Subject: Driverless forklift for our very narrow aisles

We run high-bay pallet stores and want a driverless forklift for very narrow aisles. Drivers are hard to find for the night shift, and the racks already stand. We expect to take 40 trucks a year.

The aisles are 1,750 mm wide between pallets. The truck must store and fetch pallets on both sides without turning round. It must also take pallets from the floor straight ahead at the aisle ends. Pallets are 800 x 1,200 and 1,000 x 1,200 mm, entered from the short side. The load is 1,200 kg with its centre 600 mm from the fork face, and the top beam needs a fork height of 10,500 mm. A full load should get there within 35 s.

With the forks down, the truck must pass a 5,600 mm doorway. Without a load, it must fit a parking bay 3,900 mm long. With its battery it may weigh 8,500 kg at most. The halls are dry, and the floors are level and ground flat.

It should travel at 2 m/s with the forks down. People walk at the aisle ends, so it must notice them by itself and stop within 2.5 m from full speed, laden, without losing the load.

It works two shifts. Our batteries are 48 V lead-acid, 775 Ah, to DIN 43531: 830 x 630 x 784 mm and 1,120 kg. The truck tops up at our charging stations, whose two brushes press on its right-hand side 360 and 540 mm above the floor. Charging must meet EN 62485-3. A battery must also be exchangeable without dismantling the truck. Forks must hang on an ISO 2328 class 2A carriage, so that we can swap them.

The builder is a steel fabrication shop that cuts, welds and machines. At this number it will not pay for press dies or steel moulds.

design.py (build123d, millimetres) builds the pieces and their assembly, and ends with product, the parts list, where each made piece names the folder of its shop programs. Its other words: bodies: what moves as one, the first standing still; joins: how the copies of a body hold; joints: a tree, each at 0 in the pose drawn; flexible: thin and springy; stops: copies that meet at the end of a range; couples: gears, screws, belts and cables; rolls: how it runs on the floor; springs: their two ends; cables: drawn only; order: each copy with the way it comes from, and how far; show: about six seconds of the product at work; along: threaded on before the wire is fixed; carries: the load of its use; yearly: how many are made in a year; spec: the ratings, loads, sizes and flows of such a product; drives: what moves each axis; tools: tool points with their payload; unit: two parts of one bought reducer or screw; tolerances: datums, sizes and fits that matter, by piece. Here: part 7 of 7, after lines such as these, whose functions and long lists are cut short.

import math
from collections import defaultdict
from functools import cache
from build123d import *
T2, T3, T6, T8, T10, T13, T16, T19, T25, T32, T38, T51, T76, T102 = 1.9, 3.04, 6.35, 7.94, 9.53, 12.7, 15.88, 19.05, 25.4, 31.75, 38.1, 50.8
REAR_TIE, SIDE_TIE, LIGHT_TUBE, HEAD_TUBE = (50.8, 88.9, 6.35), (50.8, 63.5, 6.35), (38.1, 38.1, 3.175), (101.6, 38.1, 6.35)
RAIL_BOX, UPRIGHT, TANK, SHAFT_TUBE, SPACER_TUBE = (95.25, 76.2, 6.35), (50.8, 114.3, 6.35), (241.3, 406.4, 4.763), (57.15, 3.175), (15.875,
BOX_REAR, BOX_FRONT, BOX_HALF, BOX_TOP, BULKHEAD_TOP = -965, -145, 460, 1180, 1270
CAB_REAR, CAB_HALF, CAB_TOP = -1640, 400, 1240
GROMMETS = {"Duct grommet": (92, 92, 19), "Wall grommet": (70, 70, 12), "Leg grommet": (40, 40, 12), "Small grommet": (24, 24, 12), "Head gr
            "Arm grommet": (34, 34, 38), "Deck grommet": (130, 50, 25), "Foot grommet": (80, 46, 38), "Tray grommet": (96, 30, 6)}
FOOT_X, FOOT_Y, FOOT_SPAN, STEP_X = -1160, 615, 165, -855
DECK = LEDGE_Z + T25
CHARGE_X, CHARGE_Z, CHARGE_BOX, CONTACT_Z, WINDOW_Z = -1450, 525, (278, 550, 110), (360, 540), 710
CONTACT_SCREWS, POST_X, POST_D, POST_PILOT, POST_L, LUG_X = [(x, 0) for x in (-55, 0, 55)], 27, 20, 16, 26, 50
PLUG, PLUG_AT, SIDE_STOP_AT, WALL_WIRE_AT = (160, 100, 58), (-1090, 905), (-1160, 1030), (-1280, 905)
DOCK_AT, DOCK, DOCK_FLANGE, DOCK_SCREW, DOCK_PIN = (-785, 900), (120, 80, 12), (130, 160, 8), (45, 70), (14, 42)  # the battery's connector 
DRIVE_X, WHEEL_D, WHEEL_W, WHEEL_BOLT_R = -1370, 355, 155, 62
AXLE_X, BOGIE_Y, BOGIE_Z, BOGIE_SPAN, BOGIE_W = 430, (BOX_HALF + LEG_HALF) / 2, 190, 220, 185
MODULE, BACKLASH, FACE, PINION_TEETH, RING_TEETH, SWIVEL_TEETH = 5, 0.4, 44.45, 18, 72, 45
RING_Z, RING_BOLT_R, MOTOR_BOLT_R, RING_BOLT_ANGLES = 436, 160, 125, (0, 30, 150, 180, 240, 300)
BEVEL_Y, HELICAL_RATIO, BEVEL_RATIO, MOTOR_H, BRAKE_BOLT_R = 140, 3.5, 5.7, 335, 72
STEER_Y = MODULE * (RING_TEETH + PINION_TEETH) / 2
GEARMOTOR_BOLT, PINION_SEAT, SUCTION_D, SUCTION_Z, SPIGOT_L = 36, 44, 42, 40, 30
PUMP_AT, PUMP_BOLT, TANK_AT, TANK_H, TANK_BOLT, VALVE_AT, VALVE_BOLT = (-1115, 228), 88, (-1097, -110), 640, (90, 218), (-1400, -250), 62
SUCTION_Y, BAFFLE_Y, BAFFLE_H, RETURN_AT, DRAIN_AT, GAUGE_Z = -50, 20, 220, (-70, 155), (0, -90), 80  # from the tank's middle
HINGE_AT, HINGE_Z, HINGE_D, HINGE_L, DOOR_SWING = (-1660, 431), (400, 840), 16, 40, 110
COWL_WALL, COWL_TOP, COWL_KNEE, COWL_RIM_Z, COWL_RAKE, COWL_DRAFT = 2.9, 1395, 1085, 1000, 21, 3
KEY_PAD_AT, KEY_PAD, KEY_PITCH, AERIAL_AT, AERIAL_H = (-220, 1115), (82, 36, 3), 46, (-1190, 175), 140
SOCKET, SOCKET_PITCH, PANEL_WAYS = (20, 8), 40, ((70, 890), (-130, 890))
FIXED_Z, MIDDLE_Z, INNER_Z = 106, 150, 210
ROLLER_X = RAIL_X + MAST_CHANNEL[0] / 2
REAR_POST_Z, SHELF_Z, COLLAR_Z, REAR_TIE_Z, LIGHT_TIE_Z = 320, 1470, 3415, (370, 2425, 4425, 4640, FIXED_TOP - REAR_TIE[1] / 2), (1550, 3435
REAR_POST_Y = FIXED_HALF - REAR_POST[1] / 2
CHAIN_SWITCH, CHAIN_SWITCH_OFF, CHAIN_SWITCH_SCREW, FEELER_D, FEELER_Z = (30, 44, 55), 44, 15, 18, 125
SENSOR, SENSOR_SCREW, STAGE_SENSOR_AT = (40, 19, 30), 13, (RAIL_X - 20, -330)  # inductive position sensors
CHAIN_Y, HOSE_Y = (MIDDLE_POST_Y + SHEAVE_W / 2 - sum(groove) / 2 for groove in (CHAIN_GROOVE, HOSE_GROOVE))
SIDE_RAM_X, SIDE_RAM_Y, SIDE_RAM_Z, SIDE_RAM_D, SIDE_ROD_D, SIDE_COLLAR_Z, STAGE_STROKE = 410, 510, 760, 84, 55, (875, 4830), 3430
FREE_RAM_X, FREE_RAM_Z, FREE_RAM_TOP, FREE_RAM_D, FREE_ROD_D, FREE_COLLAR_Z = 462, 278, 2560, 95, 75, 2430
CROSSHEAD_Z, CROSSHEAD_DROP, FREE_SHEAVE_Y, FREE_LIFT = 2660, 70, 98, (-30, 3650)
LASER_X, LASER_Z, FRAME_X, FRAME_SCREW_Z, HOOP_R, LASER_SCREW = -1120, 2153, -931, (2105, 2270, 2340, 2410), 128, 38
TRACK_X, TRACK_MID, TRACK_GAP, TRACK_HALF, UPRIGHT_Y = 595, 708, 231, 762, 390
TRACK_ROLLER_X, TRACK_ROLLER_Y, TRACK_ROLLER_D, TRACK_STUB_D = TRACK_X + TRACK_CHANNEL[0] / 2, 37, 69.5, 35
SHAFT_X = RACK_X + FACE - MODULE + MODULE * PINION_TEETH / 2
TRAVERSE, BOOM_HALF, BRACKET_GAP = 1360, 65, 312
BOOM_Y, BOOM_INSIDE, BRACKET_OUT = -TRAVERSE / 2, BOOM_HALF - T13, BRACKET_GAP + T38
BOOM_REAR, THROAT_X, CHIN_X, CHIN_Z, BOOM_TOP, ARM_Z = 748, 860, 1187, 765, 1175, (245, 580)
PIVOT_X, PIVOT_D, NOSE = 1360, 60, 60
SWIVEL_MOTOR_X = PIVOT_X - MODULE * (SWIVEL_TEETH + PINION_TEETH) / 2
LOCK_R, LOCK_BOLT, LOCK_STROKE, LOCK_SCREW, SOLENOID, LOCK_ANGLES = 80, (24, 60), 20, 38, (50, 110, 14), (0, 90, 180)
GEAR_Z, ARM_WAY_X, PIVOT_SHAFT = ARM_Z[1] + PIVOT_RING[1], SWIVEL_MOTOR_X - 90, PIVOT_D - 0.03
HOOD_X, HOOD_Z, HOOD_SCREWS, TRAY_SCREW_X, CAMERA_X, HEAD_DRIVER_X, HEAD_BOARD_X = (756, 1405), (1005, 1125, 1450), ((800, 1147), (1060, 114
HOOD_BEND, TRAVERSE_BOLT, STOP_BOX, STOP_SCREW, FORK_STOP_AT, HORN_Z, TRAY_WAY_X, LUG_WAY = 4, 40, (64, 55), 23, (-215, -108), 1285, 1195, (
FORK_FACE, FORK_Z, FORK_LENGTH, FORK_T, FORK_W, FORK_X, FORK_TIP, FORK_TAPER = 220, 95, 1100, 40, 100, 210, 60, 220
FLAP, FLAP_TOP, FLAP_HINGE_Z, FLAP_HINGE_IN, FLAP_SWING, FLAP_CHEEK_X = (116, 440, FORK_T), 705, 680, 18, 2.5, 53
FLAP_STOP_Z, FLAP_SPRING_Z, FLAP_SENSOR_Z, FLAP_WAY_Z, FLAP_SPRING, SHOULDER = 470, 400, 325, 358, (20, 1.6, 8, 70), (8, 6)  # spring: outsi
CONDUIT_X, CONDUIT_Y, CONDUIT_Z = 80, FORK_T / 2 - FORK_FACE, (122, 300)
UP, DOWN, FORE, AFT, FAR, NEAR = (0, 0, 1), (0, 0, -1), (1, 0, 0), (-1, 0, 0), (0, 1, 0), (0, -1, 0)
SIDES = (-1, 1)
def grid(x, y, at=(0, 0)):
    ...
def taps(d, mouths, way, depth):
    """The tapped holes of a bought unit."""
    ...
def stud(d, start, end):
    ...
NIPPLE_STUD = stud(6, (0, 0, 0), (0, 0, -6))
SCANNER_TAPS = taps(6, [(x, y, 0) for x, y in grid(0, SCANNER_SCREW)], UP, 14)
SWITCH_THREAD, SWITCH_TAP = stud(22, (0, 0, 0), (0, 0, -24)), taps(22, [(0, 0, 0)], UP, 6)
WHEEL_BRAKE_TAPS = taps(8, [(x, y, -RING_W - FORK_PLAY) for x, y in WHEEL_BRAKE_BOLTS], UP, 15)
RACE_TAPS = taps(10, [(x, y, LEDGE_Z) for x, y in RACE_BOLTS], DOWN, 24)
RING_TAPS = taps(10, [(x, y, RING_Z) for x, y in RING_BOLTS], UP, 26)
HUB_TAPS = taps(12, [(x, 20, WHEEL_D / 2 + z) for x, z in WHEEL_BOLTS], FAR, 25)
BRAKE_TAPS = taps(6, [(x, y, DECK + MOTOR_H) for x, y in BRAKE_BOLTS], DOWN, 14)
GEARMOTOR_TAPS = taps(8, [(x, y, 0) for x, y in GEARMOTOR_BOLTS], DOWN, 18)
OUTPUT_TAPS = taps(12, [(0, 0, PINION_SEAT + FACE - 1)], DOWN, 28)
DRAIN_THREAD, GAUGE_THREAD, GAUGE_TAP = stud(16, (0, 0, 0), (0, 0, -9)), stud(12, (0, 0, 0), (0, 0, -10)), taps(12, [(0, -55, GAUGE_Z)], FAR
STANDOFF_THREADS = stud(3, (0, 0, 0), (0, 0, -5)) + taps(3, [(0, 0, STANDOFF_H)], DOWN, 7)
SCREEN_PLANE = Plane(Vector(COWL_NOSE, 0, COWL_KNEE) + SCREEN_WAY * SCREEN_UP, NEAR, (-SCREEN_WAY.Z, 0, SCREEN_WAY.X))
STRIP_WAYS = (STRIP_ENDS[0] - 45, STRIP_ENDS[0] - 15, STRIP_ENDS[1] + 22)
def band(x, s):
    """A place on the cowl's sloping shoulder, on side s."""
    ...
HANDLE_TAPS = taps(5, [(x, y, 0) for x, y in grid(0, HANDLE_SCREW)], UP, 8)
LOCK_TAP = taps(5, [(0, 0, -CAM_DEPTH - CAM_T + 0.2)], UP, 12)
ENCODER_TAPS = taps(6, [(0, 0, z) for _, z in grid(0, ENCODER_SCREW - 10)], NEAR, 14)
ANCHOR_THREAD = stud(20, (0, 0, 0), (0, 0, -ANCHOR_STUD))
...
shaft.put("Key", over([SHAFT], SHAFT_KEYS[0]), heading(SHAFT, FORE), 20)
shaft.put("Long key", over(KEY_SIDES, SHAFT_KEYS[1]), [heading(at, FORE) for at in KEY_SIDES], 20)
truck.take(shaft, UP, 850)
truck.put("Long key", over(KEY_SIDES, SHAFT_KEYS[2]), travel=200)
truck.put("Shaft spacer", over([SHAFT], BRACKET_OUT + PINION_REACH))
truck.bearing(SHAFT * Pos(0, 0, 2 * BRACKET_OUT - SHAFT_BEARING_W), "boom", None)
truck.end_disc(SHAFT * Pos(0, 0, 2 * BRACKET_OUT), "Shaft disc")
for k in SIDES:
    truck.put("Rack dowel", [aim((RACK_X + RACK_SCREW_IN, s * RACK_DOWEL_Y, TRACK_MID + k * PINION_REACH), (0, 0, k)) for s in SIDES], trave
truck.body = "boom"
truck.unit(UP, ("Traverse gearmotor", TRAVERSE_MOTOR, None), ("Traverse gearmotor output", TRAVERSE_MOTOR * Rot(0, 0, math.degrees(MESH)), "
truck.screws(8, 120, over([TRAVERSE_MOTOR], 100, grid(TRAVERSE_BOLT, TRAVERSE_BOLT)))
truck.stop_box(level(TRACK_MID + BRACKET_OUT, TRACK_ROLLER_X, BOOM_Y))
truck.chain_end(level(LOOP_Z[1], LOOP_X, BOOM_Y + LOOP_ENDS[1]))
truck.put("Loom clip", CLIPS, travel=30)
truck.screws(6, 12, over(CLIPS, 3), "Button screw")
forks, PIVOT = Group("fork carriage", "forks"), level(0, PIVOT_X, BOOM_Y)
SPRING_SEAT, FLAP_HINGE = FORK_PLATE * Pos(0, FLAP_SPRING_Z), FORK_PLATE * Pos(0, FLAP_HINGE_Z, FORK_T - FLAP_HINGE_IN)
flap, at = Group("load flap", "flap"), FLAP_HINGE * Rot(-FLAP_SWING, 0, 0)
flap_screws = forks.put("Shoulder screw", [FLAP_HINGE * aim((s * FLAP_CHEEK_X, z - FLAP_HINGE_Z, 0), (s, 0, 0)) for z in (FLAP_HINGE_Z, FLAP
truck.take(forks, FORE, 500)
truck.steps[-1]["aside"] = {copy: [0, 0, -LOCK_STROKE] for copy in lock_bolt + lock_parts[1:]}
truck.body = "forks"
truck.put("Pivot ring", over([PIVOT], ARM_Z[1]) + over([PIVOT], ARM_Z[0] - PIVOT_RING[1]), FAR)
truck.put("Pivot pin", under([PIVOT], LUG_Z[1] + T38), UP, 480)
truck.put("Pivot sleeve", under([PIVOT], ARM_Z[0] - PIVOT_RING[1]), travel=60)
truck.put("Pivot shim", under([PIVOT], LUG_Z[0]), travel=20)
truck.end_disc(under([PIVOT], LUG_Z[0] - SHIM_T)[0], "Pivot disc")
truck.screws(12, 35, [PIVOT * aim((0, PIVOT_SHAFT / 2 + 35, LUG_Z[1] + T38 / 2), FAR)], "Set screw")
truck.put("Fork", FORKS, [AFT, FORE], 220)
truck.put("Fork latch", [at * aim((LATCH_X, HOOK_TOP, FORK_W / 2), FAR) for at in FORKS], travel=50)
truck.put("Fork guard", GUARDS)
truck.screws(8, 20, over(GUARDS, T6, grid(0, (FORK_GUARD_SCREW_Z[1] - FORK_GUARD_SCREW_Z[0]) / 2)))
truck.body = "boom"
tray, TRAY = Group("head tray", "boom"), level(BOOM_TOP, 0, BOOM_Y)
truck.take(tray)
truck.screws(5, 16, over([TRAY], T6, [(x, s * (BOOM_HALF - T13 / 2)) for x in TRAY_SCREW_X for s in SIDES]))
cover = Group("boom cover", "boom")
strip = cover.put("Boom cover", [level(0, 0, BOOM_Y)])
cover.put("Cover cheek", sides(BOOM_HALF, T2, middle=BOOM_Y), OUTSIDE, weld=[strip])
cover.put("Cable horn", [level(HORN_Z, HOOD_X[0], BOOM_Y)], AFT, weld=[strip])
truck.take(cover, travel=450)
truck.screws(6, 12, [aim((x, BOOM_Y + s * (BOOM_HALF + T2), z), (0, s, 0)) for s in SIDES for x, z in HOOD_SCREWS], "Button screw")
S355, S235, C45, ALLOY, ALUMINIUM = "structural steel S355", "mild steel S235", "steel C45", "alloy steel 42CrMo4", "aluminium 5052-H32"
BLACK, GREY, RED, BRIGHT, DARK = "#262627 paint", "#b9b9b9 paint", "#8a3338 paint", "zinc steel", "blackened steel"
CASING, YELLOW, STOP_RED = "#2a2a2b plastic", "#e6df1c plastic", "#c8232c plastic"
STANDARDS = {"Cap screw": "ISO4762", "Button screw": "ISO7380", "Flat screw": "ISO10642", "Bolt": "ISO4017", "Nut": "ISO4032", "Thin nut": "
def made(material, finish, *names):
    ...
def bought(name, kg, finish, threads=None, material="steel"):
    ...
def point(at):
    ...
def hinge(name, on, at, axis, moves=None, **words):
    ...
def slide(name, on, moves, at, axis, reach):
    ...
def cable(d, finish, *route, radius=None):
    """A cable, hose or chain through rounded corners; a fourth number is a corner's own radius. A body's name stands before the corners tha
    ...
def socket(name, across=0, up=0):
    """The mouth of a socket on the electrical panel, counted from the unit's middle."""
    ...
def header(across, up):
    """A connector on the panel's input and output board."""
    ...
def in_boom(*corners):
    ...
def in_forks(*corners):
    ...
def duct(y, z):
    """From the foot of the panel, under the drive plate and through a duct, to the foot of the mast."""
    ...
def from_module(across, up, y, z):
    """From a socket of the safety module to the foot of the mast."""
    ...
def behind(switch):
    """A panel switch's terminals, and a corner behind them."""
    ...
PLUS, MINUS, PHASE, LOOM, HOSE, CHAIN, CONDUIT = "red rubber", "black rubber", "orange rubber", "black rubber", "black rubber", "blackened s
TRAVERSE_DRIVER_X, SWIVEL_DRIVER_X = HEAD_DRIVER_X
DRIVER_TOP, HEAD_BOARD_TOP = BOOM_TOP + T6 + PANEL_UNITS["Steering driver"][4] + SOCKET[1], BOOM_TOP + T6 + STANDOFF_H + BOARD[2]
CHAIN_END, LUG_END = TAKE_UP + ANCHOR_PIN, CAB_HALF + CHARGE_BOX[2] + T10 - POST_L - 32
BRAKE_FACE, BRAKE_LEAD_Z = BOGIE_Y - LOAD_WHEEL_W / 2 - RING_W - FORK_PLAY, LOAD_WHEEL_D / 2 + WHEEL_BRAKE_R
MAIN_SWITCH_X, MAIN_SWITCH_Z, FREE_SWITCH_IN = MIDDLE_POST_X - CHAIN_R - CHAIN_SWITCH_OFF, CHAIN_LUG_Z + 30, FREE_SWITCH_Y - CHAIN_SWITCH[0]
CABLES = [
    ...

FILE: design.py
    cable(4, LOOM, "boom", *in_boom((HEAD_BOARD_X + 10, -30, HEAD_BOARD_TOP), (HEAD_BOARD_X + 10, -30, 1235), (TRAY_WAY_X + 9, -6, 1235), (TRAY_WAY_X + 9, -6, 735), (ARM_WAY_X, 10, 735), (ARM_WAY_X, 10, 500), (ARM_WAY_X, 48, 440),
          (ARM_WAY_X, 48, 395), (1250, 48, 395), (PIVOT_X - LOCK_R, 0, 395), (PIVOT_X - LOCK_R, 0, SWIVEL_LOCK.position.Z - SOLENOID[1]))),  # swivel lock and its switch
    cable(6, LOOM, "boom", *in_boom((SWIVEL_DRIVER_X + 40, 20, DRIVER_TOP), (SWIVEL_DRIVER_X + 40, 20, 1266), (1165, 46, 1266), (HEAD_BOARD_X - 30, 46, 1266), (HEAD_BOARD_X - 30, -30, 1266), (HEAD_BOARD_X - 30, -30, HEAD_BOARD_TOP))),  # board supply
    cable(5, LOOM, "boom", *in_boom((SWIVEL_DRIVER_X + 40, -20, DRIVER_TOP), (SWIVEL_DRIVER_X + 40, -20, 1266), (1165, -52, 1266), (1228, -52, 1266), (HEAD_BOARD_X - 10, -30, 1266), (HEAD_BOARD_X - 10, -30, HEAD_BOARD_TOP))),  # CAN to the board
    cable(6, LOOM, "boom", *in_boom((SWIVEL_DRIVER_X, 20, DRIVER_TOP), (SWIVEL_DRIVER_X, 20, 1280), (1130, 54, 1280), (1300, 54, 1280), (CAMERA_X + 20, 0, 1280), (CAMERA_X + 20, 0, BOOM_TOP))),  # camera
    cable(5, LOOM, "boom", *in_boom((HEAD_BOARD_X + 30, 30, HEAD_BOARD_TOP), (HEAD_BOARD_X + 30, 30, 1250), (TRAY_WAY_X + 6, -30, 1250), (TRAY_WAY_X + 6, -30, 875), (PIVOT_X, 0, 875), (PIVOT_X, 0, 785)),
          *in_forks((0, 0, 725), (LUG_WAY[0] + 3, LUG_WAY[1], 725), (LUG_WAY[0] + 3, LUG_WAY[1], CONDUIT_Z[1]), (CONDUIT_X, LUG_WAY[1] - 30, CONDUIT_Z[1]), (CONDUIT_X, CONDUIT_Y, CONDUIT_Z[1]), (CONDUIT_X, CONDUIT_Y, FLAP_TOP - FLAP[1]))),  # load sensor
    cable(12, CONDUIT, *in_forks((CONDUIT_X, CONDUIT_Y, FLAP_TOP - FLAP[1]), (CONDUIT_X, CONDUIT_Y, CONDUIT_Z[0]), (36, CONDUIT_Y, CONDUIT_Z[0]))),  # and the grey conduit in which its lead ends
    cable(6, LOOM, "boom", *in_boom((TRAVERSE_DRIVER_X - 40, -20, DRIVER_TOP), (TRAVERSE_DRIVER_X - 40, -20, 1315), (TRAY_WAY_X - 6, -39, 1315), (TRAY_WAY_X - 6, -39, 855), (PIVOT_X - 10, -8, 855), (PIVOT_X - 10, -8, 785)),
          *in_forks((-10, -8, 700), (-100, FORK_STOP_AT[1], 700), (FORK_STOP_AT[0] + STOP_BOX[0] / 2, FORK_STOP_AT[1], 700))),  # the fork carriage's stop button, and the flap's signal
    cable(4, LOOM, *in_forks((0, -195, FLAP_SENSOR_Z + SENSOR[1] / 2), (0, -195, FLAP_WAY_Z), (0, LUG_WAY[1], FLAP_WAY_Z), (LUG_WAY[0] - 4, LUG_WAY[1], FLAP_WAY_Z), (LUG_WAY[0] - 4, LUG_WAY[1], 685),
          (FORK_STOP_AT[0] + STOP_BOX[0] / 2, LUG_WAY[1], 685))),  # flap sensor
    cable(5, LOOM, "boom", *in_boom((TRAVERSE_DRIVER_X - 40, 20, DRIVER_TOP), (TRAVERSE_DRIVER_X - 40, 20, 1270), (825, 0, 1270), (825, 0, 1167), (715, 0, 1167), (715, 0, 1075), (TRACK_ROLLER_X + STOP_BOX[0] / 2, 0, 1075))),  # the boom's stop button
    *(cable(4, LOOM, band(STRIP_WAYS[1], s).origin, (STRIP_WAYS[1], s * 331, 1332), (STRIP_WAYS[2], s * 331, 1332), band(STRIP_WAYS[2], s).origin) for s in SIDES),  # front to tail light strip
    # Power cables
    *(cable(18, core, (DOCK_AT[0], -BOX_HALF, z), (DOCK_AT[0], -515, z), (-1050, -515, z), (-1050, -CAB_HALF - PLUG[2], z), radius=55) for core, z in ((PLUS, 922), (MINUS, 882))),  # docking socket to plug
    cable(18, PLUS, (-1170, -445, 916), (-1275, -445, 916), (-1275, -330, 916), (-1495, -330, 916), (-1495, -82, 874), (-1725, -82, 874), (-1725, -280, 940), socket("Main fuse", 0.5, 0), radius=55),  # plug to fuse
    cable(18, MINUS, (-1170, -445, 894), (-1275, -445, 894), (-1275, -330, 894), (-1520, -330, 894), (-1520, -200, 874), (-1480, -58, 874), (-1750, -58, 874), (-1750, -30, 670), socket("Traction inverter", 0.5, -0.5), radius=55),  # plug to traction inverter
    cable(18, PLUS, socket("Main fuse", -0.5, -1), (-1712, -240, 900), (-1712, -150, 970), socket("Main contactor", -0.5, 1), radius=55),  # fuse to contactor
    cable(18, PLUS, socket("Main contactor", -0.5, -1), (-1730, -150, 890), (-1730, -30, 630), socket("Traction inverter", 0.5, -1.5), radius=55),  # contactor to traction inverter
    *(cable(18, core, socket("Traction inverter", -1.5, up), (-1718, 50, 690 + up * SOCKET_PITCH), (-1718, 180, 690 + up * SOCKET_PITCH), socket("Pump inverter", 0.5, up), radius=55)
      for core, up in ((PLUS, -1.5), (MINUS, -0.5))),  # on to the pump inverter
    *(cable(13, PHASE, socket("Traction inverter", 1.5 - k, 1.5), (-1706, 40 * k - 70, 750), (-1706, 18 * k - 88, 912), (-1540, 18 * k - 88, 912), (-1487, 18 * k - 36, 912), (-1487, 18 * k - 36, DECK + 300))
      for k in range(3)),  # traction motor
    *(cable(14, PHASE, socket("Pump inverter", 1.5 - k, 1.5), (-1710, 40 * k + 140, 750), (-1710, 18 * k + 112, 908), (-1400, 18 * k + 112, 908), (-1300, 25 * k + 203, 860), (PUMP_AT[0] - 130, 25 * k + 203, 860))
      for k in range(3)),  # pump motor
    cable(14, PLUS, (CHARGE_X + LUG_X, -LUG_END, 540), (CHARGE_X + LUG_X, -330, 540), (-1480, -330, 535), (-1712, -330, 535), (-1712, -340, 970), socket("Charging contactor", 0, 1)),  # upper charging contact
    cable(14, MINUS, (CHARGE_X + LUG_X, -LUG_END, 360), (CHARGE_X + LUG_X, -272, 360), (-1712, -272, 360), (-1712, -70, 360), (-1712, -70, 670), socket("Traction inverter", 1.5, -0.5)),  # lower charging contact
    cable(14, PLUS, socket("Charging contactor", 0, -1), (-1685, -340, 890), (-1685, -280, 980), socket("Main fuse", 0.5, 1)),  # charging contactor to its fuse
    cable(12, PLUS, socket("Main contactor", 0.5, -1), (-1745, -190, 890), (-1745, 10, 930), socket("Fuse block", 0.5, 1)),  # switched 48 V to the fuse block
    cable(12, LOOM, socket("Pump inverter", -0.5, -0.5), (-1735, 220, 670), (-1735, 50, 890), socket("Fuse block", -0.5, 0)),  # minus and CAN to the fuse block
    # Control wiring
    cable(6, PLUS, socket("Main fuse", -0.5, 0), (-1650, -240, 940), (-1650, -220, 798), socket("Precharge unit", 1)),  # precharge supply
    cable(6, PLUS, socket("Precharge unit", -1), (-1680, -140, 798), (-1680, -150, 930), socket("Main contactor", -0.5, 0)),  # precharge to the contactor's output
    cable(6, PLUS, socket("Main fuse", -0.5, 1), (-1660, -240, 980), (-1660, -270, 760), socket("Converter", -0.5, 1.5)),  # converter plus
    cable(6, MINUS, socket("Traction inverter", 1.5, -1.5), (-1684, -70, 630), (-1684, -270, 720), socket("Converter", -0.5, 0.5)),  # converter minus
    cable(4, LOOM, *behind(KEY_SWITCH), (-1675, -310, 1000), (-1675, -310, 760), socket("Converter", 0.5, 1.5)),  # key switch
    cable(4, LOOM, *behind(START_BUTTON), (-1685, -60, 1130), socket("Navigation computer", 2, 1.5)),  # start button
    *(cable(4, LOOM, (AERIAL_AT[0], s * AERIAL_AT[1], COWL_TOP - 24), (AERIAL_AT[0], s * AERIAL_AT[1], 1350), (-1600, s * 200, 1350), (-1670, 20 + s * 40, 1200), (-1670, 20 + s * 40, 1130),
            socket("Navigation computer", -s, 1.5)) for s in SIDES),  # aerials
    cable(10, LOOM, socket("Fuse block", 0.5, -1), (-1670, 10, 850), (-1670, -160, 850), (-1670, -160, 700), socket("Steering driver", -0.5, 1)),  # steering supply
    cable(10, LOOM, socket("Steering driver", -0.5, -1), (-1675, -160, 620), (-1675, -160, 550), (-1675, 115, 550), (-1675, 115, 862), (-1370, 115, 862), (-1370, 230, 862), (-1370, 230, 802.4)),  # steering gearmotor
    cable(6, LOOM, socket("Traction inverter", -1.5, 1.5), (-1690, 50, 750), (-1690, -36, 890), (-1540, -36, 890), (-1487, 25, 890), (-1487, 25, DECK + 300)),  # traction motor's encoder
    cable(6, LOOM, socket("Pump inverter", -1.5, 1.5), (-1690, 260, 750), (-1690, 145, 872), (-1400, 145, 872), (-1300, 215, 830), (PUMP_AT[0] - 130, 215, 830)),  # pump motor's encoder
    cable(6, LOOM, socket("Traction inverter", -1.5, 0.5), (-1730, 50, 710), (-1730, 110, 885), (-1370, 110, 885), (-1370, 82, 885)),  # traction brake, first step
    cable(6, LOOM, socket("Safety module", -0.5, -1), (-1685, 360, 660), (-1722, 126, 889), (-1370, 126, 889), (-1370, 82, 889)),  # and second step
    cable(7, LOOM, socket("Safety controller", -1, 0), (-1670, -160, 1110), (-1670, 220, 1110), (-1650, 370, 1110), (-1650, 370, 120), (-1700, 370, 120), (-1700, 443.3, 120)),  # far scanner
    cable(7, LOOM, socket("Safety controller", 0, -1), (-1680, -200, 1070), (-1680, -200, 1015), (-1630, -200, 1015), (-1630, -380, 1015), (-1630, -380, 120), (-1700, -380, 120), (-1700, -443.3, 120)),  # near scanner
    cable(7, LOOM, socket("Safety controller", 0, 0), (-1670, -200, 1110), (-1670, -310, 1020), (-1700, -310, 960), (-1700, -310, 460), *duct(-310, 130)[1:3], (230, -310, 130), (230, 0, 130), (230, 0, 80), (585, 0, 80)),  # front scanner
    cable(7, LOOM, socket("Converter", 0.5, 0.5), (-1680, -310, 720), (-1680, -360, 720), (-1680, -360, 1070), (-1680, -280, 1070), socket("Safety controller", 2, -1)),  # safety controller supply
    cable(7, LOOM, socket("Converter", 0.5, -0.5), (-1690, -310, 680), (-1690, -310, 1050), (-1690, -60, 1050), socket("Navigation computer", 2, -0.5)),  # computer supply
    cable(7, LOOM, socket("Converter", -0.5, -0.5), (-1655, -270, 680), (-1680, -110, 820), (-1680, 10, 820), (-1660, 10, 890), socket("Fuse block", 0.5, 0)),  # 24 V into the mast loom
    cable(7, LOOM, socket("Converter", -0.5, -1.5), (-1700, -270, 640), (-1700, -270, 1142), (-1700, 145, 1142), socket("Brake buffer", 0.5)),  # buffer supply
    cable(7, LOOM, socket("Brake buffer", -0.5), (-1695, 185, 1142), (-1695, 300, 1142), (-1680, 300, 620), (-1660, 360, 620), socket("Safety module", -0.5, -2)),  # buffered supply of the safety module and its brakes
    cable(5, LOOM, socket("Safety controller", 1, -1), (-1665, -240, 1070), (-1665, -240, 985), (-1665, 320, 985), (-1665, 320, 780), socket("Safety module", 0.5, 2)),  # safety bus to the module
    cable(7, LOOM, socket("Safety module", -0.5, 2), (-1655, 360, 780), (-1655, 360, 960), (-1655, 270, 1030), header(-1.5, -1)),  # board supply, and the solenoids' switched supply
    cable(4, LOOM, socket("Safety module", 0.5, 1), (-1675, 320, 740), (-1675, 320, 798), (-1675, -180, 798), socket("Precharge unit")),  # precharge relay and monitor
    cable(4, LOOM, socket("Safety module", 0.5, 0), (-1670, 320, 700), (-1670, 320, 535), (-1670, -378, 535), (-1500, -378, 535), (-1450, -372, DECK + GAUGE_Z), (VALVE_AT[0], -372, DECK + GAUGE_Z),
          point(GAUGE * Pos(0, 0, 42))),  # pressure sensor
    cable(6, LOOM, *from_module(0.5, -1, -320, 140), (140, -380, 140), (140, -380, 470), (140, -460, 470), (250, -460, 470), (250, -460, 493)),  # height encoder
    cable(4, LOOM, *from_module(0.5, -2, STAGE_SENSOR_AT[1], 145), (220, STAGE_SENSOR_AT[1], 160), (STAGE_SENSOR_AT[0] - SENSOR[1] / 2, STAGE_SENSOR_AT[1], 160)),  # middle stage's sensor
    cable(5, LOOM, *from_module(-0.5, 1, 360, 140), (100, 360, 1600), (80, 357, 1700), (80, 357, COLLAR_Z - 200), (60, 225, COLLAR_Z - 50), (60, 225, MAIN_SWITCH_Z),
          (80, 250, MAIN_SWITCH_Z), (80, CHAIN_Y - CHAIN_SWITCH[1] / 2, MAIN_SWITCH_Z)),  # the main chains' switches
    cable(4, LOOM, *((MAIN_SWITCH_X - 10, s * (CHAIN_Y - CHAIN_SWITCH[1] / 2), MAIN_SWITCH_Z) for s in SIDES)),  # from one to the other
    *(cable(4, LOOM, *from_module(-0.5, min(s, 0), s * 360, 110 + k * 3), (112, s * 400, 245 + k * 3), (112, s * 480, 245 + k * 3), (200, s * 480, BRAKE_LEAD_Z), f"{hand} bogie",
            *((AXLE_X + k * BOGIE_SPAN / 2, s * y, BRAKE_LEAD_Z) for y in (480, BRAKE_FACE))) for s, hand in zip(SIDES, ("near", "far")) for k in SIDES),  # wheel brakes
    cable(5, LOOM, socket("Navigation computer", -2, -0.5), (-1670, 100, 1050), (-1670, 100, 990), (-1670, 250, 990), (-1670, 250, 1030), header(-0.5, -1)),  # CAN to the board
    cable(5, LOOM, socket("Navigation computer", 1, -0.5), (-1720, -20, 1050), (-1720, -120, 1050), (-1720, -120, 710), (-1720, -70, 710), socket("Traction inverter", 1.5, 0.5)),  # CAN from the computer
    cable(5, LOOM, socket("Traction inverter", -0.5, 0.5), (-1685, 10, 710), (-1685, 180, 710), socket("Pump inverter", 0.5, 0.5)),  # CAN and torque off between the inverters
    cable(5, LOOM, socket("Pump inverter", -0.5, 0.5), (-1690, 220, 710), (-1690, 220, 590), (-1690, -200, 585), (-1690, -200, 620), socket("Steering driver", 0.5, -1)),  # CAN and torque off to the steering driver
    cable(5, LOOM, socket("Safety controller", -1, -1), (-1680, -160, 1070), (-1680, -190, 970), socket("Main contactor", 0.5, 1)),  # contactor coil
    cable(5, LOOM, socket("Navigation computer", 2, 0.5), (-1670, -60, 1090), (-1670, -300, 1090), (-1670, -300, 930), (-1670, -340, 930), socket("Charging contactor", 0, 0)),  # charging contactor coil
    cable(7, LOOM, socket("Safety controller", -2, 0), (-1660, -120, 1110), (-1660, 200, 1110), (-1690, 200, 850), (-1690, 260, 710), socket("Pump inverter", -1.5, 0.5)),  # torque off and CAN
    cable(5, LOOM, socket("Safety controller", -2, -1), (-1660, -120, 1070), (-1660, 50, 1070), (-1660, 50, 930), socket("Fuse block", -0.5, 1)),  # the head's torque off, stop buttons and sensors, into the mast loom
    cable(7, LOOM, header(0.5, -1), (-1700, 230, 1030), (-1700, 230, 1200), (-1700, -220, 1200), (-1430, -220, 1200), (-1430, -220, 710.4)),  # valve solenoids
    cable(5, LOOM, socket("Safety controller", 2, 0), (-1660, -280, 1110), (-1660, -370, 1110), (-1660, -370, 1220), (-1160, -370, 1220), (-1160, -370, 1030), (-1160, -400, 1030)),  # side stop button
    cable(5, LOOM, socket("Safety controller", 1, 0), (-1660, -240, 1110), (-1690, -360, 1110), (-1690, -360, 460), (-980, -360, 460), (-980, -360, 140), (120, -360, 140), (120, -360, 260), (120, -490, 260), (440, -490, 260), (440, -630, 260), (440, -630, 400.1)),  # near leg stop button
    cable(5, LOOM, socket("Safety controller", -2, 1), (-1680, -120, 1150), (-1680, 370, 1150), (-1640, 370, 1150), (-1640, 370, 130), (120, 370, 130), (120, 370, 260), (120, 480, 260), (440, 480, 260), (440, 630, 260), (440, 630, 400.1)),  # far leg stop button
    cable(5, LOOM, header(1.5, -1), (-1665, 210, 1030), (-1665, -370, 1030), (-1650, -370, 130), (120, -370, 130), (120, -370, 240), (120, -500, 240), (120, -500, 280), (460, -500, 280), (460, -630, 280), (460, -630, 350), (510, -630, 350), (510, -630, 414.1)),  # near leg lamp
    cable(5, LOOM, header(-1.5, 1), (-1640, 270, 1090), (-1640, 330, 1090), (-1640, 340, 120), (-1640, 374, 120), (120, 374, 120), (120, 410, 120), (120, 410, 240), (120, 490, 240), (120, 490, 280), (460, 490, 280), (460, 630, 280), (460, 630, 350), (510, 630, 350), (510, 630, 414.1)),  # far leg lamp
    cable(5, LOOM, socket("Safety controller", 2, 1), (-1680, -280, 1150), (-1680, -350, 1150), (-1680, -350, 1310), (-1300, -350, 1310), (-1300, -350, 1350), (-1325, -350, 1350)),  # near cowl stop button
    cable(5, LOOM, socket("Safety controller", 0, 1), (-1660, -200, 1150), (-1660, -200, 1310), (-1660, 350, 1310), (-1300, 350, 1310), (-1300, 350, 1350), (-1325, 350, 1350)),  # far cowl stop button
    cable(5, LOOM, socket("Safety controller", 1, 1), (-1660, -240, 1150), (-1660, -240, 1200), (-1660, -300, 1200), (-1570, -300, 1200), (-1570, -300, 1374), (-1440, -300, 1374), (-1440, -350, 1350), (-1410, -350, 1350)),  # near reset button
    cable(5, LOOM, socket("Safety controller", -1, 1), (-1670, -160, 1150), (-1670, -160, 1280), (-1670, 300, 1280), (-1570, 300, 1280), (-1570, 300, 1374), (-1440, 300, 1374), (-1440, 350, 1350), (-1410, 350, 1350)),  # far reset button
    cable(4, LOOM, header(0.5, 1), (-1600, 230, 1090), (-1600, 230, 1370), (-1600, -330, 1370), (-1600, -330, 1330), (-1500, -330, 1330), band(STRIP_WAYS[0], -1).origin),  # near light strips
    cable(4, LOOM, header(-0.5, 1), (-1600, 250, 1090), (-1600, 250, 1330), (-1600, 330, 1330), (-1500, 330, 1330), band(STRIP_WAYS[0], 1).origin),  # far light strips
    cable(7, LOOM, socket("Navigation computer", -1, 0.5), (-1700, 60, 1090), (-1700, 60, 1160), (-1650, 60, 1160), (-1650, 60, 1210), (-1650, 0, 1210), SCREEN_PLANE.origin),  # screen
    cable(5, LOOM, socket("Navigation computer", 0, 0.5), (-1680, 20, 1090), (-1680, 20, 1200), (-1540, 20, 1200), (-1540, 20, 710), (-1540, -370, 710), (-1450, -370, 710), (-1450, -510, 710)),  # data coupler
    cable(7, LOOM, socket("Navigation computer", 0, -0.5), (-1690, 20, 1050), (-1690, 20, 1000), (-1690, 350, 1000), (-1690, 350, 460), (-980, 350, 460), (-980, 350, 140), (100, 350, 140), (100, 350, 1390), (100, 350, 1600), (70, 355, 1700), (70, 355, 2178), (-50, 355, 2178), (-110, REAR_POST_Y, 2178), (FRAME_X, REAR_POST_Y, 2178), (FRAME_X, 0, 2178), (LASER_X + 56, 0, 2178)),  # navigation laser
    cable(4, LOOM, socket("Navigation computer", -1, -0.5), (-1660, 60, 1050), (-1660, 60, 980), (-1610, 60, 980), (-1610, 270, 980), (-1610, 270, 890), (-1593, 270, 890)),  # fan
    cable(4, LOOM, socket("Navigation computer", -2, 0.5), (-1670, 100, 1090), (-1670, 340, 1090), (-1670, 340, 1030), socket("Sounder", 0, 0)),  # sounder
]

TRACTION = "AC traction motor 48 V 7.2 kW with bearing encoder"
GEARBOX = "helical-bevel wheel gearbox 20:1"
SLEWING = "slewing bearing with outer teeth, module 5, 72 teeth"
STEERING = "planetary servo gearmotor 48 V 600 W 64:1, 112 N m, with two-channel absolute multiturn encoder and brake"
SWIVELLING = "planetary servo gearmotor 48 V 400 W 200:1, 230 N m, with two-channel absolute multiturn encoder and brake"
TRAVERSING = "right-angle servo gearmotor 48 V 1.5 kW 48:1, 190 N m, with hollow shaft, two-channel absolute multiturn encoder and brake"
SIDE_RAM = f"hydraulic plunger cylinder {SIDE_ROD_D} x {STAGE_STROKE} with end cushions and hose-burst valve"
FREE_LIFT_RAM = f"hydraulic plunger cylinder {FREE_ROD_D} x {FREE_STROKE:.0f} with end cushions and hose-burst valve"
STOP_SWITCH, RESET_SWITCH, STOP_STATION = "emergency stop switch 22 mm, two break contacts", "push button 22 mm", "emergency stop box, two break contacts"
KEY_LOCK, SLACK_SWITCH, DOOR_LATCH = "key switch 22 mm", "slack-chain limit switch with sprung roller lever, two break contacts", "recessed pull handle with quarter-turn lock and detent"
WHEEL_BRAKE, WIDE_BEARING, TAPER_BEARING = "spring-applied multi-disc wheel brake 24 V 25 W 120 Nm", "double-row ball bearing 3208-2RS", "taper roller bearing 32912"
SHAFT_BEARING, LOCK_SOLENOID = "spherical roller bearing 22210 with sealing rings", "pull solenoid 24 V 20 W, stroke 20, with return spring and end switch"

product = {
    "name": "Very narrow aisle turret truck AGV",
    "yearly": 40,
    "pieces": {
        **made(S355, BLACK, "Base plate", "Battery wall near", "Battery wall far", "Battery bearer", "Battery stop", "Battery lock", "Lock pocket", "Bulkhead", "Front wall",
               "Cabinet wall", "Battery guide", "Lid tab", "Anchor plate", "Stay foot", "Drive ledge", "Panel tab", "Cover rail", "Door keeper", "Charging box", "Leg rib", "Leg web",
               "Leg side", "Bogie boss", "Leg top near", "Leg top far", "Leg pad", "Trunnion post", "Post cap", "Strut", "Strut end", "Step", "Bogie tube", "Bogie cheek",
               "Tank shell", "Tank baffle", "Suction spigot", "Tank floor", "Tank lid", "Mast rail", "Stage rail", "Roller stub", "Fixed foot", "Foot lug", "Trunnion arm", "Trunnion bar",
               "Lower shelf", "Upper shelf", "Rear post", "Rear tie", "Anchor beam", "Light tie", "Side tie", "Collar", "Fixed head", "Lifting eye", "Stay lug", "Stay spreader",
               "Chain lug", "Ram seat", "Ram gusset", "Ram collar", "Ram cap", "Encoder bracket", "Middle tie", "Middle post", "Middle foot", "Cross brace", "Middle bar", "Post lid", "Sheave cheek",
               "Chain keeper", "Middle head", "Head tube", "Guide cheek", "Inner foot", "Inner brace", "Chain beam", "Inner head", "Free seat", "Free gusset", "Free collar", "Free cap",
               "Free lug", "Carriage cheek", "Carriage head", "Carriage foot", "Carriage bar", "Thrust lug", "Upright", "Wire arm", "Rail box", "Rail plate", "Lower rail plate",
               "Rail cap", "Stay tube", "Frame bar", "Frame arm", "Frame foot", "Laser floor", "Laser hoop", "Boom side", "Lower bracket", "Upper bracket", "Arm top", "Arm bottom",
               "Boom web", "Boom throat", "Boom chin", "Boom belly", "Boom nose", "Boom rib", "Carrier plate", "Carrier stub", "Fork plate", "Fork bar", "Lower lug", "Fork rib", "Upper lug",
               "Flap cheek", "Rail stop"),

        **made(S355, BLACK, "Bogie keeper", "Leg nose", "Foot pad", "Roller frame", "Guide frame", "Loom lug", "Chain trough", "Chain driver", "Down pipe", "Filler neck"),
        **made(S355, DARK, "Centring ring"),
        "Foot block": {**made(S355, BLACK, "Foot block")["Foot block"], "threads": taps(20, [(x, y, 0) for x, y in grid(FOOT_SPAN / 2, 0)], UP, T32)},
        **made(S235, BLACK, "Boom cover", "Cover cheek", "Cable horn", "Pinion guard", "Ballast", "Drive plate", "Side packer", "Side plate", "Bumper", "Scanner guard", "Battery door",
               "Cowl bridge", "Trunnion block", "Crosshead", "Crosshead keeper", "Fork guard", "Load flap", "Laser base", "Wheel hub", "Shaft tube"),
        **made(S235, BRIGHT, "Foot link", "Frame shim", "Guide shim", "Side ring", "End disc", "Shaft disc", "Pivot disc", "Wheel spacer", "Sheave spacer", "Crosshead spacer", "Shaft spacer", "Panel spacer"),
        **made(S235, GREY, "Door", "Side panel", "Button plate"),
        **made(C45, BRIGHT, "Sheave"),
        **made(C45, DARK, "Track", "Carrier bar", "Pivot ring", "Pivot sleeve"),
        **made(ALLOY, DARK, "Bogie pin", "Wheel axle", "Sheave pin", "Crosshead pin", "Pivot pin", "Guide pin", "Lock bolt", "Traverse shaft", "Pinion", "Traverse pinion", "Swivel gear",
               "Rack"),
        **made("spring steel", BRIGHT, "Flap spring"),
        **made(ALUMINIUM, "aluminium", "Electrical panel", "Head tray"),
        **made("copper", "copper", "Charging contact", "Contact post"),
        **made("acetal (POM)", "#8d8f90 plastic", "Contact insulator"),
        **made("ABS", CASING, "Cowl", "Battery lid", "Hatch", "Lamp housing"),
        **made("PETG", "#b9b9b9 plastic", "Screen bezel"),
        **made("FR4", "green", "IO board"),
        **{name: {"bought": f"{STANDARDS[kind]} {size}"} for name in PLACES for kind, _, size in [name.rpartition(" ")] if kind in STANDARDS},
        "Bolt M20x100": {"bought": "ISO4017 M20x100", "finish": DARK},
        "Nut M20": {"bought": "ISO4032 M20", "finish": DARK},
        "Thin nut M20": {"bought": "ISO4035 M20", "finish": DARK},
        "Button screw M8x16": {"bought": "ISO7380 M8x16", "finish": DARK},
        "Left thin nut": bought("thin nut ISO 4035 M20, left-hand", 0.035, DARK, taps(20, [(0, 0, 0)], UP, 10)),
        "Thrust nut": bought("nut ISO 8673 M30 x 1.5", 0.23, DARK, THRUST_TAP),
        "Shoulder screw": bought("shoulder screw ISO 7379 8 x 6 M6", 0.009, DARK, SHOULDER_THREAD),
        "Roller shim": bought("shim rings DIN 988 55 x 68, a pack of 2", 0.019, "steel"),
        "Track shim": bought("shim rings DIN 988 35 x 45, a pack of 4.5", 0.022, "steel"),
        "Pivot shim": bought("shim rings DIN 988 13 x 19, a pack of 2", 0.002, "steel"),
        "Bogie shim": bought("shim rings DIN 988 40 x 50, a pack of 2", 0.011, "steel"),
        **{name: bought(f"rubber {'cord grip, split,' if name == 'Hose grip' else 'grommet'} for a hole {length} x {width}", round((length + width) * depth * 5e-6, 3), "black rubber", material="rubber")
           for name, (length, width, depth) in GROMMETS.items()},
        "Grease nipple": bought("grease nipple DIN 71412 A M6", 0.003, BRIGHT, NIPPLE_STUD),
        "Circlip": {**bought("circlip DIN 471 30 x 1.5", 0.004, DARK, material="spring steel"), "flexible": True},
        "Wire eye": bought("draw-wire eye M8", 0.02, BRIGHT, EYE_STUD),
        "Bogie bush": bought("PTFE-lined steel bush 40 x 44 x 40", 0.08, "steel"),
        "Yoke roller": bought("yoke track roller NUTR 3072 X, cylindrical tyre", 0.66, "steel"),
        "Side roller": bought("yoke track roller NUTR 2052 X, cylindrical tyre", 0.32, "steel"),
        "Roller pin": bought("hardened dowel pin ISO 8734 20 x 100", 0.245, "steel"),
        "Rack dowel": bought("hardened dowel pin ISO 8734 14 x 60", 0.072, "steel"),
        "Battery rollway": bought("battery roller track 70 x 880, 10 kN", 13, BRIGHT),
        "Fan": bought("fan 92 x 25, 24 V 5 W, with finger guard", 0.1, CASING, material="PA6"),
        "Sounder": bought("warning sounder 24 V 2 W", 0.12, CASING, material="PA6"),
        "Washer screw M6x16": bought("button screw M6 x 18 with captive washer 18", 0.007, DARK, stud(6, (0, 0, 0), (0, 0, -16))),
        **{f"{name} plug": bought(f"ribbed plug for tube {w:.0f} x {h:.0f}", kg, CASING, material="LDPE") for name, (w, h, _), kg in (("Head tube", HEAD_TUBE, 0.02), ("Upright", UPRIGHT, 0.03), ("Frame", LIGHT_TUBE, 0.008))},
        "Insert M5": {"bought": "INSERT M5x9"},
        "Standoff": bought("hexagon spacer M3 x 10, male and female", 0.002, "brass", STANDOFF_THREADS, "brass"),
        "Key": bought("parallel key DIN 6885 A 12 x 8 x 40", 0.028, "steel"),
        "Long key": bought("parallel key DIN 6885 A 14 x 9 x 90", 0.086, "steel"),
        "Bearing inner ring": bought(SHAFT_BEARING, 0.3, "steel"),
        "Bearing outer ring": bought(SHAFT_BEARING, 0.3, "steel"),
        "Wide bearing inner ring": bought(WIDE_BEARING, 0.25, "steel"),
        "Wide bearing outer ring": bought(WIDE_BEARING, 0.33, "steel"),
        "Taper cup": bought(TAPER_BEARING, 0.09, "steel"),
        "Taper cone": bought(TAPER_BEARING, 0.2, "steel"),
        "Wheel brake stator": bought(WHEEL_BRAKE, 2.4, BRIGHT, WHEEL_BRAKE_TAPS),
        "Wheel brake rotor": bought(WHEEL_BRAKE, 0.5, "steel"),
        "Load tyre": bought("polyurethane press-on tyre 200 x 150 x 150", 4.4, "#b5893a plastic", material="polyurethane on a steel band"),
        "Drive wheel": bought("polyurethane drive wheel 355 x 155", 24, "#b5893a plastic"),
        "Slewing race": bought(SLEWING, 14, "steel", RACE_TAPS),
        "Slewing gear": bought(SLEWING, 11, "steel", RING_TAPS),
        "Gearbox housing": bought(GEARBOX, 42, BLACK, material="cast iron"),
        "Gearbox input": bought(GEARBOX, 1.3, "steel"),
        "Gearbox layshaft": bought(GEARBOX, 8, "steel"),
        "Gearbox output": bought(GEARBOX, 10, "steel", HUB_TAPS),
        "Traction stator": bought(TRACTION, 42, "aluminium", BRAKE_TAPS),
        "Traction rotor": bought(TRACTION, 18, "steel"),
        "Traction brake": bought("two-step spring-applied brake 24 V 50 W 60 Nm, with two coils, the first step a third of its torque", 7.5, BRIGHT),
        "Steering gearmotor": bought(STEERING, 8, BLACK, GEARMOTOR_TAPS),
        "Steering gearmotor output": bought(STEERING, 2.2, "steel", OUTPUT_TAPS),
        "Swivel gearmotor": bought(SWIVELLING, 8, BLACK, GEARMOTOR_TAPS + SOCKET_STUD),
        "Swivel gearmotor output": bought(SWIVELLING, 2.2, "steel", OUTPUT_TAPS),
        "Motor plug": bought("keyed hybrid motor plug M23, 30 A", 0.11, "nickel", PLUG_TAP, "brass"),
        "Lock solenoid": bought(LOCK_SOLENOID, 1.3, BRIGHT, SOLENOID_TAPS),
        "Lock plunger": bought(LOCK_SOLENOID, 0.22, "steel", PLUNGER_STUD),
        "Traverse gearmotor": bought(TRAVERSING, 12, BLACK),
        "Traverse gearmotor output": bought(TRAVERSING, 1, "steel"),
        "Pump unit": bought("gear pump 22 cm3 on an AC motor 48 V 15 kW with encoder", 68, "aluminium"),
        "Return filter": bought("in-line return filter 10 um, foot-mounted, element changed from the top", 1.8, "aluminium", material="aluminium"),
        "Filler cap": bought("push-in rubber filler cap 41 with breather and dipstick", 0.08, "black rubber", material="rubber NBR"),
        "Drain plug": bought("magnetic drain plug M16 with sealing ring", 0.04, BRIGHT, DRAIN_THREAD),
        "Pressure sensor": bought("two-channel pressure sensor 250 bar, 24 V, with sealed M12 stud", 0.12, "stainless steel", GAUGE_THREAD),
        "Valve block": bought("lift valve block with relief valve 160 bar, manual lowering valve, four solenoids 24 V 20 W", 9.5, BRIGHT, GAUGE_TAP),
        "Side ram barrel": bought(SIDE_RAM, 63, BLACK, BARREL_TAPS),
        "Side ram plunger": bought(SIDE_RAM, 42.6, DARK, SIDE_ROD_TAPS),
        "Free ram barrel": bought(FREE_LIFT_RAM, 34, BLACK, BARREL_TAPS),
        "Free ram plunger": bought(FREE_LIFT_RAM, 42, DARK, FREE_ROD_STUD),
        "Mast roller": bought("combined mast roller 139 x 55", 3.9, "steel"),
        "Thrust roller": bought("eccentric stud track roller NUKRE 90 X, cylindrical tyre", 2, "steel", THRUST_THREAD),
        "Track roller": bought("combined track roller 70 with stub 35", 1.1, "steel"),
        "Chain anchor": bought("leaf chain anchor bolt M20 for BL 634", 0.5, DARK, ANCHOR_THREAD),
        "Rod end": bought("rod end M20 with wide ball", 0.42, DARK, EYE_THREAD),
        "Left rod end": bought("rod end M20 left-hand with wide ball", 0.42, DARK, EYE_THREAD),
        "Stay plug": bought("weld-in hexagon tube end M20 for tube 38", 0.15, BLACK, PLUG_THREAD),
        "Left stay plug": bought("weld-in hexagon tube end M20 left-hand for tube 38", 0.15, BLACK, PLUG_THREAD),
        "Fork": bought("forged fork arm ISO 2328 class 2A, 100 x 40 x 1100", 45, RED, LATCH_TAP),
        "Fork latch": bought("index plunger M16, pin 12", 0.07, BRIGHT, LATCH_THREAD),
        "Rail buffer": bought("rubber pad 56 x 26 x 8", 0.014, "black rubber", material="rubber"),
        "Swivel buffer": bought("rubber buffer 18 x 9 with stud M6", 0.008, "black rubber", BUFFER_STUD, "rubber"),
        "Battery": bought("lead-acid traction battery 48 V 775 Ah, DIN 43531 A, with docking connector", 1120, "#1f2022 paint"),
        "Battery plug": bought("battery connector DIN 43589 640 A", 1.4, CASING, material="PA6"),
        "Battery socket": bought("floating docking connector, two poles, 640 A", 1.2, CASING, material="PA6"),
        "Cable lug": bought("angled tubular cable lug 70 mm2 M10", 0.05, "copper", material="copper"),
        "Main fuse": bought("fuse holder with fuses 500 A, 250 A and two of 15 A", 0.6, CASING, material="PA6"),
        "Fuse block": bought("terminal block with fuses 30 A and 80 A", 0.25, CASING, material="PA6"),
        "Charging contactor": bought("contactor 48 V 250 A, coil 24 V", 0.6, CASING, material="PA6"),
        "Main contactor": bought("contactor 48 V 600 A, coil 24 V, with a 100 A branch fuse on its output", 1.6, CASING, material="PA6"),
        "Precharge unit": bought("precharge relay 48 V with resistor 10 ohm 100 W and link voltage monitor", 0.3, "aluminium", material="aluminium"),
        "Traction inverter": bought("AC inverter 48 V 350 A with CAN and safe torque off", 4.2, "aluminium", material="aluminium"),
        "Pump inverter": bought("AC inverter 48 V 450 A with CAN and safe torque off", 4.4, "aluminium", material="aluminium"),
        "Steering driver": bought("servo driver 48 V 50 A with CAN, safe torque off and brake output", 0.8, "aluminium", material="aluminium"),
        "Head driver": bought("servo driver 48 V 80 A with CAN, safe torque off, safe inputs, brake output and 24 V logic supply", 0.9, "aluminium", material="aluminium"),
        "Converter": bought("DC converter 48 V to 24 V 25 A with enable input and fused outputs", 1.1, "aluminium", material="aluminium"),
        "Safety controller": bought("two-channel safety controller 24 V", 0.6, YELLOW, material="PC"),
        "Safety module": bought("two-channel safety input and output module 24 V, outputs 4 A", 0.4, YELLOW, material="PC"),
        "Brake buffer": bought("capacitor buffer module 24 V 10 A, 400 Ws, with an input for an outside supply", 0.4, "aluminium", material="aluminium"),
        "Navigation computer": bought("vehicle computer 24 V 30 W with radio", 1.9, "aluminium", material="aluminium"),
        "Aerial": bought("radio aerial with M22 panel stud", 0.06, CASING, SWITCH_THREAD, "PA6"),
        "Position sensor": bought("two-channel inductive position sensor 24 V 0.5 W, range 10 mm", 0.05, CASING, material="PA6"),
        "Chain switch": bought(SLACK_SWITCH, 0.14, CASING, material="PA6"),
        "Chain feeler": bought(SLACK_SWITCH, 0.04, BRIGHT),
        "Loom box": bought("terminal box 160 x 86 x 85 with 16 mm2 terminals, two M32 and three M12 glands", 0.7, CASING, material="PC"),
        "Energy chain end": bought("end bracket with cable clamp for energy chain 50 x 35, radius 100", 0.06, CASING, material="PA6"),
        "Loom clip": bought("rubber-lined P-clip DIN 3016 20 x 15", 0.02, BRIGHT),
        "Safety scanner": bought("safety laser scanner 24 V 4 W", 1.1, "#333436 plastic", SCANNER_TAPS, "PC"),
        "Navigation laser": bought("navigation laser scanner 24 V 12 W", 2.4, "#3c4756 paint", LASER_TAPS, "aluminium"),
        "Pallet camera": bought("3D pallet camera 24 V 10 W", 1.3, CASING, SCANNER_TAPS, "aluminium"),
        "Pallet sensor": bought("load sensor 24 V 2 W", 0.3, "#a9a9ab plastic", material="PC"),
        "Wire encoder": bought("two-channel absolute draw-wire encoder 12 m, 24 V", 3.5, "#a9a9ab paint", ENCODER_TAPS, "aluminium"),
        "Data window": bought("infrared data coupler 24 V", 0.4, "#9fc7a8 plastic", material="PC"),
        "Screen": bought("touch screen 8 inch, 24 V 6 W", 0.45, "#0c0d0e plastic", material="glass"),
        "Stop switch": bought(STOP_SWITCH, 0.04, YELLOW, SWITCH_THREAD, "PA6"),
        "Stop mushroom": bought(STOP_SWITCH, 0.015, STOP_RED, material="PA6"),
        "Reset switch": bought(RESET_SWITCH, 0.04, "#a9a9ab plastic", SWITCH_THREAD, "PA6"),
        "Reset knob": bought(RESET_SWITCH, 0.008, CASING, material="PA6"),
        "Start switch": bought(RESET_SWITCH, 0.04, "#a9a9ab plastic", SWITCH_THREAD, "PA6"),
        "Start knob": bought(RESET_SWITCH, 0.008, CASING, material="PA6"),
        "Key switch": bought(KEY_LOCK, 0.06, "#a9a9ab plastic", SWITCH_THREAD, "PA6"),
        "Switch key": bought(KEY_LOCK, 0.015, BRIGHT),
        "Switch nut": bought("ring nut M22 x 1.5", 0.003, CASING, SWITCH_TAP, "PA6"),
        "Stop box": bought(STOP_STATION, 0.16, YELLOW, material="PC"),
        "Stop box mushroom": bought(STOP_STATION, 0.015, STOP_RED, material="PA6"),
        "Leg lamp": bought("LED warning lamp 24 V 3 W", 0.06, YELLOW, SWITCH_THREAD, "PC"),
        **{f"{end} light strip {hand}": bought(f"LED light strip 24 V {watts} W, self-adhesive", kg, YELLOW, material="PVC") for end, watts, kg in (("Front", 6, 0.12), ("Tail", 3, 0.05)) for hand in ("near", "far")},
        "Door handle": bought(DOOR_LATCH, 0.35, "#9a9a9c plastic", HANDLE_TAPS, "PA6"),
        "Door lock": bought(DOOR_LATCH, 0.03, BRIGHT, LOCK_TAP),
        "Door cam": bought("cam 24 for a quarter-turn lock, square 8", 0.03, BRIGHT),
        "Hinge pin": bought("weld-on lift-off hinge 16 x 80 with stop, pin half", 0.12, GREY),
        "Hinge socket": bought("weld-on lift-off hinge 16 x 80 with stop, socket half", 0.1, GREY),
        "Magnet": bought("neodymium disc magnet 20 x 3", 0.007, "nickel"),
    },
    "bodies": dict(BODIES),
    "joins": JOINS,
    "tolerances": {"together": [["Rack", "Rail plate"], ["Rack", "Lower rail plate"]]},
    "joints": [
        hinge("steering", "frame", (DRIVE_X, 0, RING_Z), UP, range=[-90, 90]),
        hinge("steering pinion", "frame", (DRIVE_X, STEER_Y, RING_Z), UP),
        hinge("drive", "steering", (DRIVE_X, 0, WHEEL_D / 2), FAR, "drive wheel"),
        hinge("layshaft", "steering", (DRIVE_X, BEVEL_Y, RING_Z), UP),
        hinge("traction rotor", "frame", (DRIVE_X, 0, DECK), UP),
        *(hinge(f"{hand} bogie", "frame", (AXLE_X, s * BOGIE_Y, BOGIE_Z), FAR, range=[-4, 4], holds_by="load") for s, hand in zip(SIDES, ("near", "far"))),  # the floor holds and rocks them
        slide("main lift", "frame", "middle stage", (ROLLER_X, 0, MIDDLE_Z), UP, (0, STAGE_STROKE)),
        slide("inner stage", "middle stage", "inner stage", (ROLLER_X, 0, INNER_Z), UP, (0, STAGE_STROKE)),
        slide("free lift", "inner stage", "crosshead", (FREE_RAM_X, 0, CROSSHEAD_Z), UP, (z / 2 for z in FREE_LIFT)),
        slide("carriage", "inner stage", "carriage", (ROLLER_X, 0, TRACK_MID), UP, FREE_LIFT),
        slide("traverse", "carriage", "boom", (TRACK_ROLLER_X, BOOM_Y, TRACK_MID), FAR, (0, TRAVERSE)),
        hinge("traverse shaft", "boom", (SHAFT_X, BOOM_Y, TRACK_MID), UP),
        hinge("swivel", "boom", (PIVOT_X, BOOM_Y, GEAR_Z), UP, "forks", range=[0, 180], after={"swivel lock": -LOCK_STROKE}),
        slide("swivel lock", "boom", "swivel lock", point(SWIVEL_LOCK), UP, (-LOCK_STROKE, 0)),
        hinge("swivel pinion", "boom", (SWIVEL_MOTOR_X, BOOM_Y, GEAR_Z), UP),
        hinge("flap", "forks", point(FLAP_HINGE), FORE, range=[0, FLAP_SWING]),
        hinge("door", "frame", (*HINGE_AT, HINGE_Z[0]), DOWN, range=[0, DOOR_SWING], after={"latch": 90}, lifts_off=True, holds_by="hand"),
        hinge("latch", "door", point(LOCK), heading(LOCK), range=[0, 90], holds_by=["Door handle-1", "Door lock-1"]),
        *(hinge(name, on, point(at), FAR) for name, (on, at, _) in WHEELS.items()),
    ],
    "stops": [
        {"joint": "flap", "at": 0, "between": ["Load flap-1", flap_screws[2]]},
        {"joint": "flap", "at": FLAP_SWING, "between": ["Load flap-1", "Fork plate-1"]},
        {"joint": "door", "at": 0, "between": ["Door-1", "Door keeper-1"]},
        {"joint": "door", "at": DOOR_SWING, "between": [hinge_sockets[0], hinge_pins[0]]},
    ],
    "springs": [{"copy": "Flap spring-1", "from": ["forks", point(SPRING_SEAT)], "to": ["flap", point(SPRING_SEAT * Pos(0, 0, FLAP_SPRING_L))]}],
    "couples": [
        {"follows": "steering pinion", "drive": "steering", "ratio": -RING_TEETH / PINION_TEETH, "between": [steering_pinion, "Slewing gear-1"]},
        {"follows": "layshaft", "drive": "drive", "ratio": BEVEL_RATIO, "between": ["Gearbox layshaft-1", "Gearbox output-1"], "unit": True},
        {"follows": "traction rotor", "drive": "layshaft", "ratio": -HELICAL_RATIO, "between": ["Gearbox input-1", "Gearbox layshaft-1"], "unit": True},
        {"follows": "inner stage", "drive": "main lift", "ratio": 1, "cable": True},
        {"follows": "carriage", "drive": "free lift", "ratio": 2, "cable": True},
        {"follows": "traverse shaft", "drive": "traverse", "ratio": math.degrees(2 / (MODULE * PINION_TEETH)), "between": [traverse_pinions[0], "Rack-1"]},
        {"follows": "swivel pinion", "drive": "swivel", "ratio": -SWIVEL_TEETH / PINION_TEETH, "between": [swivel_pinion, "Swivel gear-1"]},
    ],
    "drives": [
        # The bought gearmotors' own ratios (steering 64, traverse 48, swivel 200) lie ahead of the gears that are drawn.
        {"joint": "drive", "by": ["Traction stator-1", "Traction rotor-1"], "rated": 600, "peak": 1400, "speed": 645, "brake": True, "with": "steering"},
        {"joint": "steering", "by": ["Steering gearmotor-1", "Steering gearmotor output-1"], "rated": 440, "peak": 1000, "speed": 60, "brake": True},
        # The rams are rated at 140 bar, and peak at the relief valve's 160. Their brakes are the holding valves; both side rams push, and only one is named
        {"joint": "main lift", "by": ["Side ram barrel-1", "Side ram plunger-1"], "rated": 66500, "peak": 76000, "speed": 190, "brake": True},
        {"joint": "free lift", "by": ["Free ram barrel-1", "Free ram plunger-1"], "rated": 61800, "peak": 70000, "speed": 190, "brake": True},
        {"joint": "traverse", "by": ["Traverse gearmotor-1", "Traverse gearmotor output-1"], "rated": 4000, "peak": 6000, "speed": 300, "brake": True},
        {"joint": "swivel", "by": ["Swivel gearmotor-1", "Swivel gearmotor output-1"], "rated": 560, "peak": 1250, "speed": 30, "brake": True},
        {"joint": "swivel lock", "by": lock_parts, "rated": 25, "peak": 40, "speed": 100},
    ],
    "tools": [{"on": "Fork-1", "at": [PIVOT_X, BOOM_Y - FORK_FACE - 600, FORK_Z], "payload_kg": 1200}],
    "carries": [{"on": ["Fork-1", "Fork-2"], "newtons": 11800}],
    "rolls": {"along": [1, 0, 0], "wheels": [["drive", "Drive wheel-1"], *([name, f"Load tyre-{k + 1}"] for k, name in enumerate(list(WHEELS)[:4]))], "driven_by": "drive"},
    "cables": CABLES,
    "order": truck.steps,
    "show": [
        {"move": {"drive": 360, "swivel lock": -LOCK_STROKE}, "seconds": 0.8},
        {"move": {"traverse": TRAVERSE / 2, "swivel": 90}, "seconds": 1},
        {"move": {"free lift": FREE_LIFT[1] / 2}, "seconds": 1.2},
        {"move": {"main lift": 1700, "traverse": 0, "swivel": 180}, "seconds": 1.5},
        {"move": {"traverse": TRAVERSE}, "seconds": 1},
        {"move": {"main lift": 0, "traverse": 0, "swivel": 0}, "seconds": 1.2},
        {"move": {"free lift": 0, "steering": 45, "swivel lock": 0}, "seconds": 1},
    ],
    "spec": {
        "grams": 6700000, "volts": 48, "watts": 24000,
        # Through the tank, from the down pipe to the suction spigot. The oil under pressure stays in hoses and bought units, and isn't listed
        "flows": [{"of": "oil", "bar": 0, "in": point(RETURN_PIPE * Pos(0, 0, 20)), "out": point(SPIGOT * Pos(0, 0, SPIGOT_L - 5)), "bore": 25}],
    },
}
